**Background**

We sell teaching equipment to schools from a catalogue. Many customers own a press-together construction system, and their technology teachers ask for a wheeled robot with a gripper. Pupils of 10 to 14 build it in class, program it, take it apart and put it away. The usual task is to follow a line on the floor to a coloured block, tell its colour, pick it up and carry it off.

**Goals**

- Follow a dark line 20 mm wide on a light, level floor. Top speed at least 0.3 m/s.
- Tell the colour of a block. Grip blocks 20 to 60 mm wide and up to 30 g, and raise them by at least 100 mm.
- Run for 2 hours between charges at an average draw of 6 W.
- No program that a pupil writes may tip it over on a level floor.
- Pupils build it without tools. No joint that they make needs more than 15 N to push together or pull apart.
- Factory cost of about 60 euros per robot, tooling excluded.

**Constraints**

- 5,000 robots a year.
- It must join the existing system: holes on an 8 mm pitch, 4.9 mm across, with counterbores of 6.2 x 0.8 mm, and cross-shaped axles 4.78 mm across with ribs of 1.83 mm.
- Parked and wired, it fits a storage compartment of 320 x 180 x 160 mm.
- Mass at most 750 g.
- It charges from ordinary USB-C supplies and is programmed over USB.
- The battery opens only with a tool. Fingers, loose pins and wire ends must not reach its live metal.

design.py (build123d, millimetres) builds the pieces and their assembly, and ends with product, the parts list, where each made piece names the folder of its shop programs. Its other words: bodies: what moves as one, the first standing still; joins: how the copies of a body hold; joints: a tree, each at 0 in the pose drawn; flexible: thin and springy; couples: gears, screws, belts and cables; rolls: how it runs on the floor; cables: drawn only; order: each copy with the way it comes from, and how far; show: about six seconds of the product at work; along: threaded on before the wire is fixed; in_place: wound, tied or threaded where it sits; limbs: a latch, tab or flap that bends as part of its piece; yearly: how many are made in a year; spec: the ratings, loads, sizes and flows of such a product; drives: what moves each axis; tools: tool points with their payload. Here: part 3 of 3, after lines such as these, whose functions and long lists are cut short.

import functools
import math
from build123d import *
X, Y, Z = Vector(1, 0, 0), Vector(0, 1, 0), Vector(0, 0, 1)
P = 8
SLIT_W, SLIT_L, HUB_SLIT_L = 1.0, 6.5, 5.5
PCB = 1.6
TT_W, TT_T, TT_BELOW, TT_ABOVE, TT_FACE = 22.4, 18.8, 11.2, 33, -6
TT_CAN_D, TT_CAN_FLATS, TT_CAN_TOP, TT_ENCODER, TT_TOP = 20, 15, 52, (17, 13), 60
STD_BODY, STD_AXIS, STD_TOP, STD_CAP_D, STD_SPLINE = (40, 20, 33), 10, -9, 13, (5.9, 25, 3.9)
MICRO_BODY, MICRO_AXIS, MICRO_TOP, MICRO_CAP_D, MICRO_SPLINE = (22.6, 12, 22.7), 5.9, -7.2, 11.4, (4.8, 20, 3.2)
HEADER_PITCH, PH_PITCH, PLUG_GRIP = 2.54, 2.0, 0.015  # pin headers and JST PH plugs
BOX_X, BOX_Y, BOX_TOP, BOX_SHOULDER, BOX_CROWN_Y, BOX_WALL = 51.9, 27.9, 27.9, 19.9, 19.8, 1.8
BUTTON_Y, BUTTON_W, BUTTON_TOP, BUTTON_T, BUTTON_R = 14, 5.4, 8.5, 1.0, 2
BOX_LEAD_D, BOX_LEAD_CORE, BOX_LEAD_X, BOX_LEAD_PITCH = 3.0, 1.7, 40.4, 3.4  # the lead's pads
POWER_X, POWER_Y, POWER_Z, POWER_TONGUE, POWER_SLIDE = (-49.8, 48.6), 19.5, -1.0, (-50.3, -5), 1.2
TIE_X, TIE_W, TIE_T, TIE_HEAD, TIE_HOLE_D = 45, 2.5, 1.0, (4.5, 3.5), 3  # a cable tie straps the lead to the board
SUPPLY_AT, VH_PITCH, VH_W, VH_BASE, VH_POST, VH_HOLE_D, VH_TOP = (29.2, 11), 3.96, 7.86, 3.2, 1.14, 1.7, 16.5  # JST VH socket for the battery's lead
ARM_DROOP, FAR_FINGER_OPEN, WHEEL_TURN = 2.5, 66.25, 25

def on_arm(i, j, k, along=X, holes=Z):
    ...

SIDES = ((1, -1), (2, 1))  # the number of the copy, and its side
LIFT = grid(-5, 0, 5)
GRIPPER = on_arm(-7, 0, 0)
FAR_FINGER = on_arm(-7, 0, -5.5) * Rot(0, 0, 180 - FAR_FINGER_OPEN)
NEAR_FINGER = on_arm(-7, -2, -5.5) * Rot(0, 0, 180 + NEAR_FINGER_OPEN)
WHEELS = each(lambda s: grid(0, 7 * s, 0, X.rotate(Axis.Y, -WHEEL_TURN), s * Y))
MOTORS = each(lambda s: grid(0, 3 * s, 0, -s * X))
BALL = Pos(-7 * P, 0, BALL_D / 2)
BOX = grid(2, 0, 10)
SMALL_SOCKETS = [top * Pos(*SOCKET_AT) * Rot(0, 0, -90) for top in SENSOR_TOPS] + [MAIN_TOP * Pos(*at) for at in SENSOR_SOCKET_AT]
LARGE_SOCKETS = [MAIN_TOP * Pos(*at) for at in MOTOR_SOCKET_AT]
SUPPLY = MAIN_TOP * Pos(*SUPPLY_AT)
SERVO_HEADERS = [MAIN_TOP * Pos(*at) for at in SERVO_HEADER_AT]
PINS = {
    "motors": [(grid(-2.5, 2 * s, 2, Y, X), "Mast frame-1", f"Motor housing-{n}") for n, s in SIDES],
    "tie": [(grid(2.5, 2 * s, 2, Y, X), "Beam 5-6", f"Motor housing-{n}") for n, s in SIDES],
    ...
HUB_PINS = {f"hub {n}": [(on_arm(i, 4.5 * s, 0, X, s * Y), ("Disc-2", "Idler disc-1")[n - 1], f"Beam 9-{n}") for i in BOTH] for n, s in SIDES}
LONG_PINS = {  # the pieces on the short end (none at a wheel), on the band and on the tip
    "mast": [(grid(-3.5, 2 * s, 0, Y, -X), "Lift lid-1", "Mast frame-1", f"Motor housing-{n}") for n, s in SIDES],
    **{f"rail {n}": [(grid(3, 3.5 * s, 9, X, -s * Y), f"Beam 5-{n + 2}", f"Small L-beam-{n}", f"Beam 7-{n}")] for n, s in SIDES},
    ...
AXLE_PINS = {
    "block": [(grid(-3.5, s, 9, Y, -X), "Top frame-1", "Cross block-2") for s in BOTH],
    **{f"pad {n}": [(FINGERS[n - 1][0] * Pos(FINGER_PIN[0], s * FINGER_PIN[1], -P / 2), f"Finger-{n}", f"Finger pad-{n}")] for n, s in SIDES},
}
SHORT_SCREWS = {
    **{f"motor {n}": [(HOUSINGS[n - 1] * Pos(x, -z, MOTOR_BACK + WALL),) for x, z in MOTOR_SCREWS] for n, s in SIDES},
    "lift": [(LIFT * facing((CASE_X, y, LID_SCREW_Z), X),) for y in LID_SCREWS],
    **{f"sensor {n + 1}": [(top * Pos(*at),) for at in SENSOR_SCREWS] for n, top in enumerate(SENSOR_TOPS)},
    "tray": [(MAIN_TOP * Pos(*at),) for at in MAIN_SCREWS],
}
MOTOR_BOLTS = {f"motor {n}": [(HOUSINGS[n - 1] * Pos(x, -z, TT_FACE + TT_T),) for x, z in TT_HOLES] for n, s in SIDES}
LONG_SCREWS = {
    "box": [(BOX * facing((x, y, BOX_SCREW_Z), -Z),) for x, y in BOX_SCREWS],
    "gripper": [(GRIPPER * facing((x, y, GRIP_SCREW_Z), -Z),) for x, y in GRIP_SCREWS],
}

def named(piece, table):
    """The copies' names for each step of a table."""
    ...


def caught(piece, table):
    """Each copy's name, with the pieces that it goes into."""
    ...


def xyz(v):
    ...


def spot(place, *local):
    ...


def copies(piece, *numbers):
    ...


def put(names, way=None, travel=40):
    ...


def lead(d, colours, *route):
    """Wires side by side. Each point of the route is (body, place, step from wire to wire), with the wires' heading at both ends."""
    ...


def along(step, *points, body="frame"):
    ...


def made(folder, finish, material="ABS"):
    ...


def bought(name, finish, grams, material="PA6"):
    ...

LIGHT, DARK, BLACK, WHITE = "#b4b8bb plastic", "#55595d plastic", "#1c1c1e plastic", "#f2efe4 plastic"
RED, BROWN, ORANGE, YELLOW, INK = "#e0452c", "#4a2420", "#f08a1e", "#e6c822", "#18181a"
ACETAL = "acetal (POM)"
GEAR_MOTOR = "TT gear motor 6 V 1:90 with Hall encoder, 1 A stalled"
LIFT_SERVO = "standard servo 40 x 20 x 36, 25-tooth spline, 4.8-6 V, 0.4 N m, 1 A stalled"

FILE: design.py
GRIP_SERVO = "micro servo SG90 4.8-6 V, 0.176 N m, 0.6 A stalled"
UP = Z.rotate(Axis.Y, -ARM_DROOP)
REAR = X.rotate(Axis.Y, -ARM_DROOP)
pins, hub_pins, long_pins, axle_pins = named("Pin", PINS), named("Hub pin", HUB_PINS), named("Long pin", LONG_PINS), named("Axle pin", AXLE_PINS)
short_screws, long_screws, motor_screws = named("Short screw", SHORT_SCREWS), named("Long screw", LONG_SCREWS), named("Motor screw", MOTOR_BOLTS)

def sensor_steps(n, board, up, *own_steps):
    """A board takes its parts and is screwed into its holder."""
    return [
        {"group": f"sensor board {n}", "steps": [put(board), *[put(part, up) for part in (f"Modular jack-{n}", f"Sensor socket-{n}", f"Sensor header-{n}")], *own_steps]},
        {"group": f"sensor {n}", "steps": [
            put(f"Sensor holder-{n}"),
            {"put": [f"@sensor board {n}"], "path": [xyz(up * 0.2), xyz(up.cross(Y) * 3.1), xyz(up * 40)]},
            put(short_screws[f"sensor {n}"], up), put(f"Sensor plug-{n}", up)]},
    ]


def drive_steps(n, s):
    return [
        {"group": f"motor {n}", "steps": [put([f"Gear motor-{n}", f"Gear motor shaft-{n}"]), put(f"Motor cap-{n}", Z), put(f"Wheel shaft-{n}", s * Y)]},
        {"group": f"drive {n}", "steps": [put(f"Motor housing-{n}"), put(f"@motor {n}", -s * Y, 70), put(motor_screws[f"motor {n}"], -s * Y),
                                          put(f"Motor cover-{n}", -s * Y), put(short_screws[f"motor {n}"], -s * Y)]},
        {"group": f"wheel {n}", "steps": [put(f"Rim-{n}"), put(f"Tyre-{n}", s * Y)]},
        {"group": f"finger {n}", "steps": [put(f"Finger-{n}"), put([f"Red axle-{n}", *axle_pins[f"pad {n}"]], -UP), put(f"Finger pad-{n}", -UP)]},
    ]


def side_steps(s, *rows):
    return [put(row, s * Y) for row in rows]


SERVO_WIRES, SENSOR_WIRES, MOTOR_WIRES = (BROWN, RED, ORANGE), (YELLOW, RED, INK), (INK, RED, "#e8e4d8", ORANGE, "#e8a050", "#b06a48")
FLAT, SPREAD = (0, -0.8, -1), (0, 0, 1.15)


def plug_end(place, height, pitch, way=-1):
    """A lead's end in a plug: its wires lie along the plug's y and enter along its z."""
    frame = Plane(place)
    return spot(place, 0, 0, height), frame.y_dir * pitch, frame.z_dir * way


def sensor_wire(n, number, *points):
    """One of the three wires from sensor n to its socket on the controller."""
    shift = Pos(0, (number - 1) * PH_PITCH)
    start, end = plug_end(SMALL_SOCKETS[n] * shift, 8, 0, 1), plug_end(SMALL_SOCKETS[n + 3] * shift, 8, 0)
    return lead(1.7, SENSOR_WIRES[number:number + 1], ("arm" if n == 2 else "frame", *start),
                *[("arm" if point[0] < -80 else "frame", point, (0, 0, 0)) for point in points], ("frame", *end))


def motor_lead(n, s):
    """Out of the cap's slot toward the middle, then to the rear and round the controller's holder."""
    start = spot(MOTORS[n - 1], 0, TT_FACE + (TT_T + TT_ENCODER[1]) / 2, TT_CAN_TOP + PCB / 2)
    return lead(1.1, MOTOR_WIRES, *[("frame", (0, y, start[2]), 1.15 * X, -s * Y) for y in (start[1], 10 * s)],
                ("frame", (4, 4.5 * s, 86), (0.8, 0, 0.85)), *along(SPREAD, (13, 6 * s, 85), (18.5, 16 * s, 84.5), (21.5, 30 * s, 82.5)),
                *along((0.5, 0, 1.05), (27, 39.5 * s, 77), (40, 42 * s, 66)), *along(SPREAD, (56, 42 * s, 59)),
                ("frame", (71, 39 * s, 62), (0, 0.8 * s, 1)), ("frame", (70, 31 * s, 70), (0, 0.2 * s, 1.7)), ("frame", *plug_end(LARGE_SOCKETS[n - 1], 8, PH_PITCH)))


product = {
    "name": "Classroom robot with gripper",
    "yearly": 5000,
    "pieces": {
        "Mast frame": made("mast_frame", LIGHT),
        "Top frame": made("top_frame", LIGHT),
        "Beam 5": made("beam_5", LIGHT),
        "Beam 7": made("beam_7", DARK),
        "Beam 9": made("beam_9", WHITE),
        "Small L-beam": made("small_l_beam", LIGHT),
        "Large L-beam": made("large_l_beam", LIGHT),
        "Dark L-beam": made("large_l_beam", DARK),
        "T-beam": made("t_beam", LIGHT),
        "Drive bar": made("drive_bar", BLACK),
        "Connector": made("connector", LIGHT, ACETAL),
        "Cross block": made("cross_block", LIGHT),
        "Pin": made("pin", BLACK, ACETAL),
        "Hub pin": made("hub_pin", BLACK, ACETAL),
        "Long pin": made("long_pin", "#1f5fbf plastic", ACETAL),
        "Axle pin": made("axle_pin", BLACK, ACETAL),
        "Grey axle": made("axle_4", LIGHT, ACETAL),
        "Black axle": made("axle_4", BLACK, ACETAL),
        "Red axle": made("axle_2", "#d8281e plastic", ACETAL),
        "Idler axle": made("axle_2", BLACK, ACETAL),
        "Bush": made("bush", LIGHT, ACETAL),
        "Disc": made("disc", "#8a8e90 plastic"),
        "Idler disc": made("disc", BLACK),
        "Finger": made("finger", WHITE),
        "Finger pad": made("finger_pad", "black rubber", "TPE"),
        "Gear": made("gear", "#9b9fa2 plastic", ACETAL),
        "Rim": made("rim", LIGHT),
        "Tyre": made("tyre", "black rubber", "rubber NR"),
        "Wheel shaft": made("wheel_shaft", LIGHT, ACETAL),
        "Motor cap": made("motor_cap", "#2f7fb0 plastic"),
        "Motor housing": made("motor_housing", BLACK),
        "Motor cover": made("motor_cover", BLACK),
        "Lift case": made("lift_case", BLACK),
        "Lift lid": made("lift_lid", BLACK),
        "Lift adapter": made("lift_adapter", BLACK, "PA6-GF30"),
        "Castor cup": made("castor_cup", "#3c4042 plastic", ACETAL),
        "Gripper holder": made("gripper_holder", BLACK),
        "Gripper cover": made("gripper_cover", BLACK),
        "Finger shaft": made("finger_shaft", BLACK, ACETAL),
        "Sensor holder": made("sensor_holder", BLACK),
        "Battery shell": made("battery_shell", BLACK),
        "Battery base": made("battery_base", BLACK),
        "Controller holder": made("controller_holder", BLACK),
        "Line board": made("line_board", "white plastic", "FR4"),
        "Carrier board": made("carrier_board", "white plastic", "FR4"),
        "Power board": made("power_board", "black plastic", "FR4"),
        "Controller board": made("controller_board", "black plastic", "FR4"),
        "Gear motor": bought(GEAR_MOTOR, "#2f7fb0 plastic", 33, "ABS"),
        "Gear motor shaft": bought(GEAR_MOTOR, "steel", 3, "steel C45"),
        "Lift servo": bought(LIFT_SERVO, BLACK, 38, "ABS"),
        "Lift servo output": bought(LIFT_SERVO, WHITE, 1),
        "Gripper servo": bought(GRIP_SERVO, "#2a3c9c plastic", 8.6, "PC"),
        "Gripper servo output": bought(GRIP_SERVO, WHITE, 0.4),
        "Colour module": bought("TCS34725 colour sensor module 3.3-5 V with white LED", "#6a2c78 paint", 2.5, "FR4"),
        "Modular jack": bought("6P modular jack, side entry", BLACK, 1.8),
        "Trimmer": bought("trimmer 3362P 10k", "#1560c8 plastic", 0.4),
        "Reflex sensor": bought("TCRT5000 infrared reflex sensor", BLACK, 0.4),
        "Sensor socket": bought("JST PH 3-way socket", WHITE, 0.2),
        "Sensor plug": bought("JST PH 3-way plug", WHITE, 0.2),
        "Motor socket": bought("JST PH 6-way socket", WHITE, 0.4),
        "Motor plug": bought("JST PH 6-way plug", WHITE, 0.4),
        "Servo header": bought("pin header 1 x 3, 2.54", BLACK, 0.2),
        "Servo plug": bought("servo plug 3-way, 2.54", BLACK, 0.5),
        "Sensor header": bought("pin header 1 x 6, 2.54", BLACK, 0.4),
        "Battery socket": bought("JST VH 2-way socket, keyed, 10 A", WHITE, 0.7),
        "Battery plug": bought("JST VH 2-way plug, keyed, 10 A", WHITE, 0.8),
        "Thermistor": bought("NTC thermistor 10k, epoxy bead", BLACK, 0.1),
        "Screw terminal": bought("screw terminal 2-way 5.0, 10 A", "#6fb070 plastic", 1.9),
        "Cell": {"bought": "CELL 18650", "finish": "#7a48b8 plastic", "grams": 46},
        "Cell contact": {**bought("leaf spring cell contact, solder foot, 5 A", "nickel", 0.8, "phosphor bronze"), "flexible": True},
        "Cable tie": bought("cable tie 2.5 x 100, cut short", WHITE, 0.1),
        "Castor ball": {"bought": "BALL 16", "finish": "steel"},
        "Short screw": {"bought": "TAPPING 2.2x6.5", "finish": "blackened steel"},
        "Long screw": {"bought": "TAPPING 2.2x9.5", "finish": "blackened steel"},
        "Motor screw": {"bought": "TAPPING 2.9x25", "finish": "blackened steel"},
    },
    "bodies": {
        "frame": ["Mast frame-1"],
        **{name: [f"Rim-{n}", f"Tyre-{n}", f"Wheel shaft-{n}", f"Gear motor shaft-{n}", f"Bush-{n}", f"Drive bar-{n}", *long_pins[f"wheel {n}"]]
           for n, name in ((1, "left wheel"), (2, "right wheel"))},
        "castor ball": ["Castor ball-1"],
        "arm": ["Lift servo output-1", "Lift adapter-1", "Idler axle-1", "Idler disc-1", *copies("Disc", 1, 2), *copies("Beam 9", 1, 2), *copies("Beam 7", 5, 6),
                *copies("Connector", 5, 6, 7, 8), "Gripper holder-1", "Gripper cover-1", "Gripper servo-1", "T-beam-1", "Large L-beam-1", "Sensor holder-3",
                "Carrier board-1", "Colour module-1", "Modular jack-3", "Sensor header-3", "Sensor socket-3", "Sensor plug-3",
                *hub_pins["hub 1"], *hub_pins["hub 2"], *pins["carrier 1"], *pins["carrier 2"], *long_pins["foot"], *short_screws["sensor 3"], *long_screws["gripper"]],
        "near finger": ["Finger-1", "Finger pad-1", "Red axle-1", *axle_pins["pad 1"], "Gear-1", "Black axle-1", "Bush-3"],
        "far finger": ["Finger-2", "Finger pad-2", "Red axle-2", *axle_pins["pad 2"], "Gear-2", "Finger shaft-1", "Gripper servo output-1"],
    },
    "joins": [
        *[[name, piece, "snap"] for name, pieces in caught("Pin", PINS) + caught("Hub pin", HUB_PINS) for piece in pieces],
        *[[name, piece, how] for name, pieces in caught("Long pin", LONG_PINS) for piece, how in zip(reversed(pieces), ("snap", "press", "snap"))],
        *[[name, piece, how] for name, pieces in caught("Axle pin", AXLE_PINS) for piece, how in zip(pieces, ("snap", "press"))],
        *[join for n, s in SIDES for join in (
            *[[f"Connector-{n}", piece, "snap"] for piece in ("Mast frame-1", "Top frame-1", f"Beam 5-{n}")],
            *[[f"Connector-{n + 2}", piece, "snap"] for piece in (f"Beam 5-{n + 2}", f"Beam 7-{n}")],
            *[[f"Connector-{n + 4}", piece, "snap"] for piece in (f"Beam 9-{n}", f"Beam 7-{n + 4}")],
            *[[f"Connector-{n + 6}", piece, "snap"] for piece in ("Sensor holder-3", f"Beam 7-{n + 4}")],
            *[[f"Wheel shaft-{n}", piece, "press"] for piece in (f"Gear motor shaft-{n}", f"Rim-{n}", f"Bush-{n}", f"Drive bar-{n}")],
            *[[f"Red axle-{n}", piece, "press"] for piece in (f"Finger-{n}", f"Finger pad-{n}")],
            [f"Tyre-{n}", f"Rim-{n}", "press"],
            *[[f"Grey axle-{n}", piece, "press"] for piece in ("Cross block-1", "Lift case-1")],
            *[[part, f"Line board-{n}", "solder"] for part in (f"Trimmer-{n}", *copies("Reflex sensor", 2 * n - 1, 2 * n))],
            [f"Motor socket-{n}", "Controller board-1", "solder"], [f"Motor plug-{n}", f"Motor socket-{n}", "press"],
            [f"Servo header-{n}", "Controller board-1", "solder"], [f"Servo plug-{n}", f"Servo header-{n}", "press"])],
        *[["Lift adapter-1", piece, "press"] for piece in ("Lift servo output-1", "Disc-1", "Disc-2")],
        ["Idler axle-1", "Idler disc-1", "press"],
        ["Castor ball-1", "Castor cup-1", "snap"],
        *[["Finger shaft-1", piece, "press"] for piece in ("Gripper servo output-1", "Finger-2", "Gear-2")],
        *[["Black axle-1", piece, "press"] for piece in ("Bush-3", "Finger-1", "Gear-1")],
        *[[f"{part}-{n}", board, "solder"] for n, board in enumerate(("Line board-1", "Line board-2", "Carrier board-1"), 1) for part in ("Modular jack", "Sensor socket", "Sensor header")],
        ["Colour module-1", "Carrier board-1", "solder"],
        *[[part, "Controller board-1", "solder"] for part in (*copies("Sensor socket", 4, 5, 6), *copies("Screw terminal", 1, 2), "Battery socket-1")],
        ["Battery plug-1", "Battery socket-1", "press"],
        *[[f"Sensor plug-{n}", f"Sensor socket-{n}", "press"] for n in range(1, 7)],
        *[[part, "Power board-1", "solder"] for part in copies("Cell contact", 1, 2, 3, 4) + copies("Thermistor", 1, 2)],
        ["Cable tie-1", "Power board-1", "tie"],
    ],
    "joints": [
        *[{"name": name, "type": "hinge", "on": "frame", "moves": name, "at": spot(place), "axis": [0, 1, 0]} for name, place in zip(("left wheel", "right wheel"), WHEELS)],
        {"name": "castor", "type": "ball", "on": "frame", "moves": "castor ball", "at": spot(BALL), "axis": [0, 1, 0]},
        {"name": "lift", "type": "hinge", "on": "frame", "moves": "arm", "at": spot(LIFT), "axis": [0, 1, 0], "range": [0, 60]},
        {"name": "grip", "type": "hinge", "on": "arm", "moves": "far finger", "at": spot(FAR_FINGER), "axis": xyz(UP), "range": [-10, 37.4]},
        {"name": "follower", "type": "hinge", "on": "arm", "moves": "near finger", "at": spot(NEAR_FINGER), "axis": xyz(UP)},
    ],
    "couples": [{"follows": "follower", "drive": "grip", "ratio": -1, "between": ["Gear-1", "Gear-2"]}],
    "rolls": {"along": [-1, 0, 0], "wheels": [["left wheel", "Tyre-1"], ["right wheel", "Tyre-2"], ["castor.turn", "Castor ball-1"]]},  # the ball rolls every way, not only ahead
    "limbs": [{"name": "button", "of": "Battery shell-1", "box": [[-BOX_X - 1, BUTTON_Y - (BUTTON_W + SLIT_W) / 2, -P], [BOX_WALL - BOX_X, BUTTON_Y + (BUTTON_W + SLIT_W) / 2, BUTTON_TOP]],
               "at": spot(BOX, BUTTON_T / 2 - BOX_X, BUTTON_Y, BUTTON_TOP), "axis": [0, -1, 0], "range": [0, 3.8]}],  # 0.2 of play, then the 0.3 stroke of a side-push switch
    # With the empty arm raised, the centre of mass is 10.5 ahead of the axle and 76 high, and the castor lifts at 1.4 m/s2. So the wheels have a processor
    # of their own, which pupils can't program: it changes their speed by 1 m/s2 at most, and stops a held wheel. The bridges chop at 0.6 A, that is 0.1 N m.
    "drives": [
        *[{"joint": name, "by": [f"Gear motor-{n}", f"Gear motor shaft-{n}"], "rated": 0.06, "peak": 0.1, "speed": 660} for n, name in ((1, "left wheel"), (2, "right wheel"))],
        {"joint": "lift", "by": ["Lift servo-1", "Lift servo output-1"], "rated": 0.14, "peak": 0.4, "speed": 270},
        {"joint": "grip", "by": ["Gripper servo-1", "Gripper servo output-1"], "rated": 0.06, "peak": 0.176, "speed": 600},
    ],
    "tools": [{"on": "Large L-beam-1", "at": spot(on_arm(-16, -1, -6)), "payload_kg": 0.03}],  # the load hangs between the two pads, not on this beam
    # Rails. Two 18650 cells in series, 7.4 V 3 A, protected and switched on the power board, reach the controller by the thick red and black lead and its keyed plug.
    #   USB-C, 5 V 1 A, charges them to 8.4 V and balances them (BQ25887). One thermistor stops the charge, the other the output.
    #   Behind a fuse and a transistor that blocks a reversed supply, the controller's step-down converter gives 5 V 3 A to the servos, the logic and the sensors.
    #   The battery button cuts both.
    # Wheel motors: the two bridges of the DRV8848 (1 A each, 2 A peak), on 7.4 V pulsed to 6 V and held to 0.6 A by their shunts; encoders on 5 V; one six-wire ribbon each.
    # Lift servo (1 A) and gripper servo (0.6 A): 5 V and a pulse output each, by the brown, red and orange ribbons.
    # Line sensors and colour sensor: 5 V and one input each, by the yellow, red and black wires. There is no brake, fan or stop button.
    "cables": [
        *lead(1.2, SERVO_WIRES, ("arm", spot(GRIPPER, -MICRO_AXIS, 0, 5), (0, -1.25, 0), -REAR + UP), ("arm", spot(GRIPPER, -9.5, -2, 9), (0, -1.25, 0), UP),
              ("arm", spot(GRIPPER, -3, -7, 13), (0, -1.25, -0.2)), ("arm", (-84, -12.5, 86.5), FLAT),
              *along(FLAT, (-40, -34, 102), (-27, -39, 106.5), (-6, -40, 111.5), (18, -40, 113), (41, -37, 113), (54, -33.5, 112), (64, -27, 107.3)),
              *along((0, -1.25, 0), (72, -22, 109), (73, -21, 118), (76.5, -19, 127), (82, -19, 120), (85, -23.5, 100), (79, -24, 93)), ("frame", *plug_end(SERVO_HEADERS[0], 14 + HEADER_PITCH, -HEADER_PITCH))),
        *lead(1.2, SERVO_WIRES, ("frame", spot(LIFT, 0, 20.5, STD_AXIS), 1.25 * X, Z), ("frame", spot(LIFT, 0, 11, 17.8), 1.25 * X, -Y), ("frame", spot(LIFT, 0, -9.6, 17.8), 1.25 * X, -Y),
              ("frame", spot(LIFT, 0, -14.2, 22), 1.25 * X, (0, -0.3, 1)), *along(1.25 * X, (-39.5, -21, 102), (-38, -31, 98)),
              *along((0.5, -0.5, 1.05), (-32, -38, 91), (-23, -40, 84), (-8, -40, 77), (8, -41, 73), (20, -44, 77), (33, -44, 84), (44, -45, 94), (56, -43, 101), (66, -35, 104)),
              ("frame", (78, -25, 105), (0, -0.7, 1.1)), ("frame", (78, -19, 97), (1, 0, -1)), ("frame", *plug_end(SERVO_HEADERS[1], 14 + HEADER_PITCH, -HEADER_PITCH))),
        *sensor_wire(0, 0, (-48, -38, 38), (-43, -38.5, 48), (-36, -39, 56), (-26, -40, 61), (-8, -43, 70), (16, -45, 72), (40, -46, 77), (61, -45, 83), (70, -42, 96), (72, -38, 118),
                     (72, -33, 128), (71, -26, 135), (72, -14, 140), (73, 0, 139), (78, 10, 127), (79, 9, 111), (78, -3, 102), (70, -6.5, 92)),
        *sensor_wire(0, 1, (-48, -36.5, 39), (-43, -36.5, 50), (-28, -38, 62), (-15, -39, 67), (6, -43, 72), (30, -46, 80), (51, -46, 88), (64, -42, 98), (72, -36, 116),
                     (74, -31, 126), (75, -20, 133), (75, -4, 134), (76, 8, 124), (76, 7, 111), (75, -3, 103), (69, -6.5, 94.5)),
        *sensor_wire(0, 2, (-48.5, -40.5, 41), (-40, -41, 53), (-31, -41, 62), (-20, -42, 70), (3, -44, 81), (25, -46, 94), (47, -46, 103), (63, -42, 107), (70, -37, 121),
                     (71, -31, 129), (71, -22, 132), (72, -4, 131), (73, 6, 122), (73, 5.5, 112), (72, -3, 104), (67, -6.5, 97)),
        *sensor_wire(1, 0, (-49, 53, 38), (-47, 48, 49), (-48, 47, 61), (-48, 50, 75), (-44, 52, 84), (-36, 52, 96), (-29, 50, 106), (-20, 46, 111), (10, 47, 112), (50, 47, 106), (72, 30, 100), (71, 10, 92)),
        *sensor_wire(1, 1, (-49, 56, 40), (-46, 52, 58), (-46, 52, 73), (-40, 54, 81), (-33, 54, 85), (-22, 52, 87), (10, 49, 95), (50, 48, 101), (70, 30, 102), (70, 10, 94)),
        *sensor_wire(1, 2, (-49, 54, 42), (-45, 49, 51), (-46, 47, 60), (-48, 52.5, 77), (-44, 54, 86), (-33, 52.5, 100), (-20, 47, 105), (10, 46, 108), (50, 45.2, 109), (68, 30, 106), (67, 10, 97)),
        *sensor_wire(2, 0, (-115, 10, 101), (-105, 13, 104.5), (-88, 19, 101), (-50, 32, 91), (-27, 38, 87), (10, 40, 88), (48, 42, 92), (72, 28, 92), (72, 5, 91)),
        *sensor_wire(2, 1, (-113, 11.5, 102.5), (-101, 19, 105), (-84, 25, 97), (-50, 34, 90), (-27, 38, 85.5), (10, 40, 86), (48, 42, 90), (74, 28, 94), (74, 5, 94)),
        *sensor_wire(2, 2, (-111, 10, 102.5), (-102, 13, 106), (-88, 17, 99), (-47, 29, 90), (-27, 39, 89), (10, 40, 90), (48, 42, 94), (70, 28, 96), (71, 15, 101), (70, 4, 98)),
        *[wire for n, s in SIDES for wire in motor_lead(n, s)],
        *lead(BOX_LEAD_D, (INK, "#e0303a"), ("frame", spot(BOX, BOX_LEAD_X, 0, POWER_Z + PCB + 1), BOX_LEAD_PITCH * Y, (1, 0, 0.3)),
              *[("frame", spot(BOX, x, 0, POWER_Z + PCB + BOX_LEAD_D / 2), BOX_LEAD_PITCH * Y, X) for x in (TIE_X, BOX_X)], ("frame", (79, -3, 119), (0, 2.5, 2.3)),
              *along(3.2 * Z, (91, -8, 122.5), (104, -8, 121), (111, 1, 120), (106, 13, 118)), ("frame", (99, 23, 111), (-1.3, 1.4, 2.7)),
              ("frame", (93, 28.5, 96), (-2.5, 0.9, 2)), ("frame", (82, 29.2, 86.5), (-1.3, 0, 3.5)), ("frame", *plug_end(SUPPLY, VH_TOP, VH_PITCH))),
    ],
    "order": [
        # the modules, which the kit holds ready built
        *[step for n, s in SIDES for step in drive_steps(n, s) + sensor_steps(n, f"Line board-{n}", Z, put(f"Trimmer-{n}", Z), put(copies("Reflex sensor", 2 * n - 1, 2 * n), -Z))],
        *sensor_steps(3, "Carrier board-1", UP, put("Colour module-1", UP)),
        {"group": "power board", "steps": [put("Power board-1"), put(copies("Cell contact", 1, 2, 3, 4) + copies("Thermistor", 1, 2), Z),
                                           {"put": ["Cable tie-1"], "in_place": "tied"}, put("Cell-1", Z), put("Cell-2", Z)]},
        {"group": "battery", "steps": [put("Battery shell-1"), {"put": ["@power board"], "path": [[POWER_SLIDE, 0, 0], [0, 0, -40]]},
                                       put("Battery base-1", -Z), put(long_screws["box"], -Z)]},
        {"group": "main board", "steps": [put("Controller board-1"),
                                          put(["Battery socket-1", *copies("Screw terminal", 1, 2), *copies("Motor socket", 1, 2), *copies("Servo header", 1, 2), *copies("Sensor socket", 4, 5, 6)], X)]},
        {"group": "controller", "steps": [put("Controller holder-1"), put("@main board", X), put(short_screws["tray"], X)]},
        {"group": "castor", "steps": [put("Castor cup-1"), put("Castor ball-1", -Z)]},
        {"group": "lift", "steps": [put("Lift case-1"), put(["Lift servo-1", "Lift servo output-1"], -Z, 70), put("Lift adapter-1", -Y), put("Lift lid-1", -Z, 70),
                                    put(short_screws["lift"], X), put(pins["castor"], -X), put("@castor", -X)]},
        # the gripper; the near finger is stacked on its axle first, from the bush down
        {"group": "jaw", "steps": [put("Black axle-1"), put("Bush-3", UP), *[put(row, -UP) for row in ("@finger 1", "Large L-beam-1", "Gear-1")]]},
        {"group": "gripper", "steps": [
            put("Gripper holder-1"), put(["Gripper servo-1", "Gripper servo output-1"], -UP), put("Finger shaft-1", -UP), put("Gripper cover-1", -UP, 70),
            *[put(row, -UP) for row in (long_screws["gripper"], long_pins["foot"], "T-beam-1", "@finger 2", "@jaw", "Gear-2")], put("@sensor 3", UP),
            *[step for n, s in SIDES for step in side_steps(s, f"Connector-{n + 6}", pins[f"carrier {n}"], f"Beam 7-{n + 4}", f"Connector-{n + 4}")]]},
        # the chassis
        put("Mast frame-1"), put(long_pins["mast"], -X), put(pins["motors"], X), put("@drive 1", X), put("@drive 2", X), put(pins["tie"], X), put("Beam 5-6", X),
        put(pins["nose"], -Y), put("Cross block-1", -Y), put("@lift", -X), put(copies("Grey axle", 1, 2), -X),
        put(pins["tongue"], Z), put("Beam 5-5", Z), put(pins["block"], Z), put("Cross block-2", Z), put(axle_pins["block"], -X),
        {"put": ["Top frame-1"], "path": [[-P - 0.5, 0, 0], [0, 0, 40]]},
        *[step for n, s in SIDES for step in side_steps(s, f"Connector-{n}", pins[f"side {n}"], f"Beam 5-{n + 2}", f"Connector-{n + 2}", long_pins[f"rail {n}"])],
        # battery box and controller are pushed on the far side's pins, and the near side shuts them in
        *side_steps(1, "Beam 5-2", "Small L-beam-2", "Beam 7-2"), put(pins["box 2"] + pins["tray 2"], -Y, 20), put("@battery", -Y, 90), put("@controller", -Y, 90),
        *side_steps(-1, pins["box 1"] + pins["tray 1"], "Beam 5-1", "Small L-beam-1", "Beam 7-1"),
        *[step for n, s in SIDES for step in side_steps(
            s, pins[f"bracket {n}"] + long_pins[f"bracket {n}"], f"Dark L-beam-{n}", pins[f"rail {n}"], f"Beam 7-{n + 2}", pins[f"sensor {n}"], f"@sensor {n}")],
        # the arm, the wheels and the plugs
        *side_steps(-1, "Disc-1", "Disc-2", hub_pins["hub 1"], "Beam 9-1"), put("@gripper", Y, 12),
        {"group": "idler", "steps": [put("Idler disc-1"), put("Idler axle-1", Y)]},
        *side_steps(1, "@idler", hub_pins["hub 2"], "Beam 9-2"),
        *[step for n, s in SIDES for step in side_steps(s, f"Drive bar-{n}", f"@wheel {n}", long_pins[f"wheel {n}"], f"Bush-{n}")],
        put(["Battery plug-1", *copies("Motor plug", 1, 2), *copies("Servo plug", 1, 2), *copies("Sensor plug", 4, 5, 6)], X),
    ],
    "show": [
        {"move": {"roll": 120}, "seconds": 1.2},
        {"move": {"grip": 30}, "seconds": 0.7},
        {"move": {"lift": 50}, "seconds": 1.1},
        {"move": {"roll": 0}, "seconds": 1.2},
        {"move": {"lift": 0}, "seconds": 1.1},
        {"move": {"grip": 0}, "seconds": 0.7},
    ],
    "spec": {"grams": 660, "volts": 7.4, "watts": 6, "run_hours": 2},
}
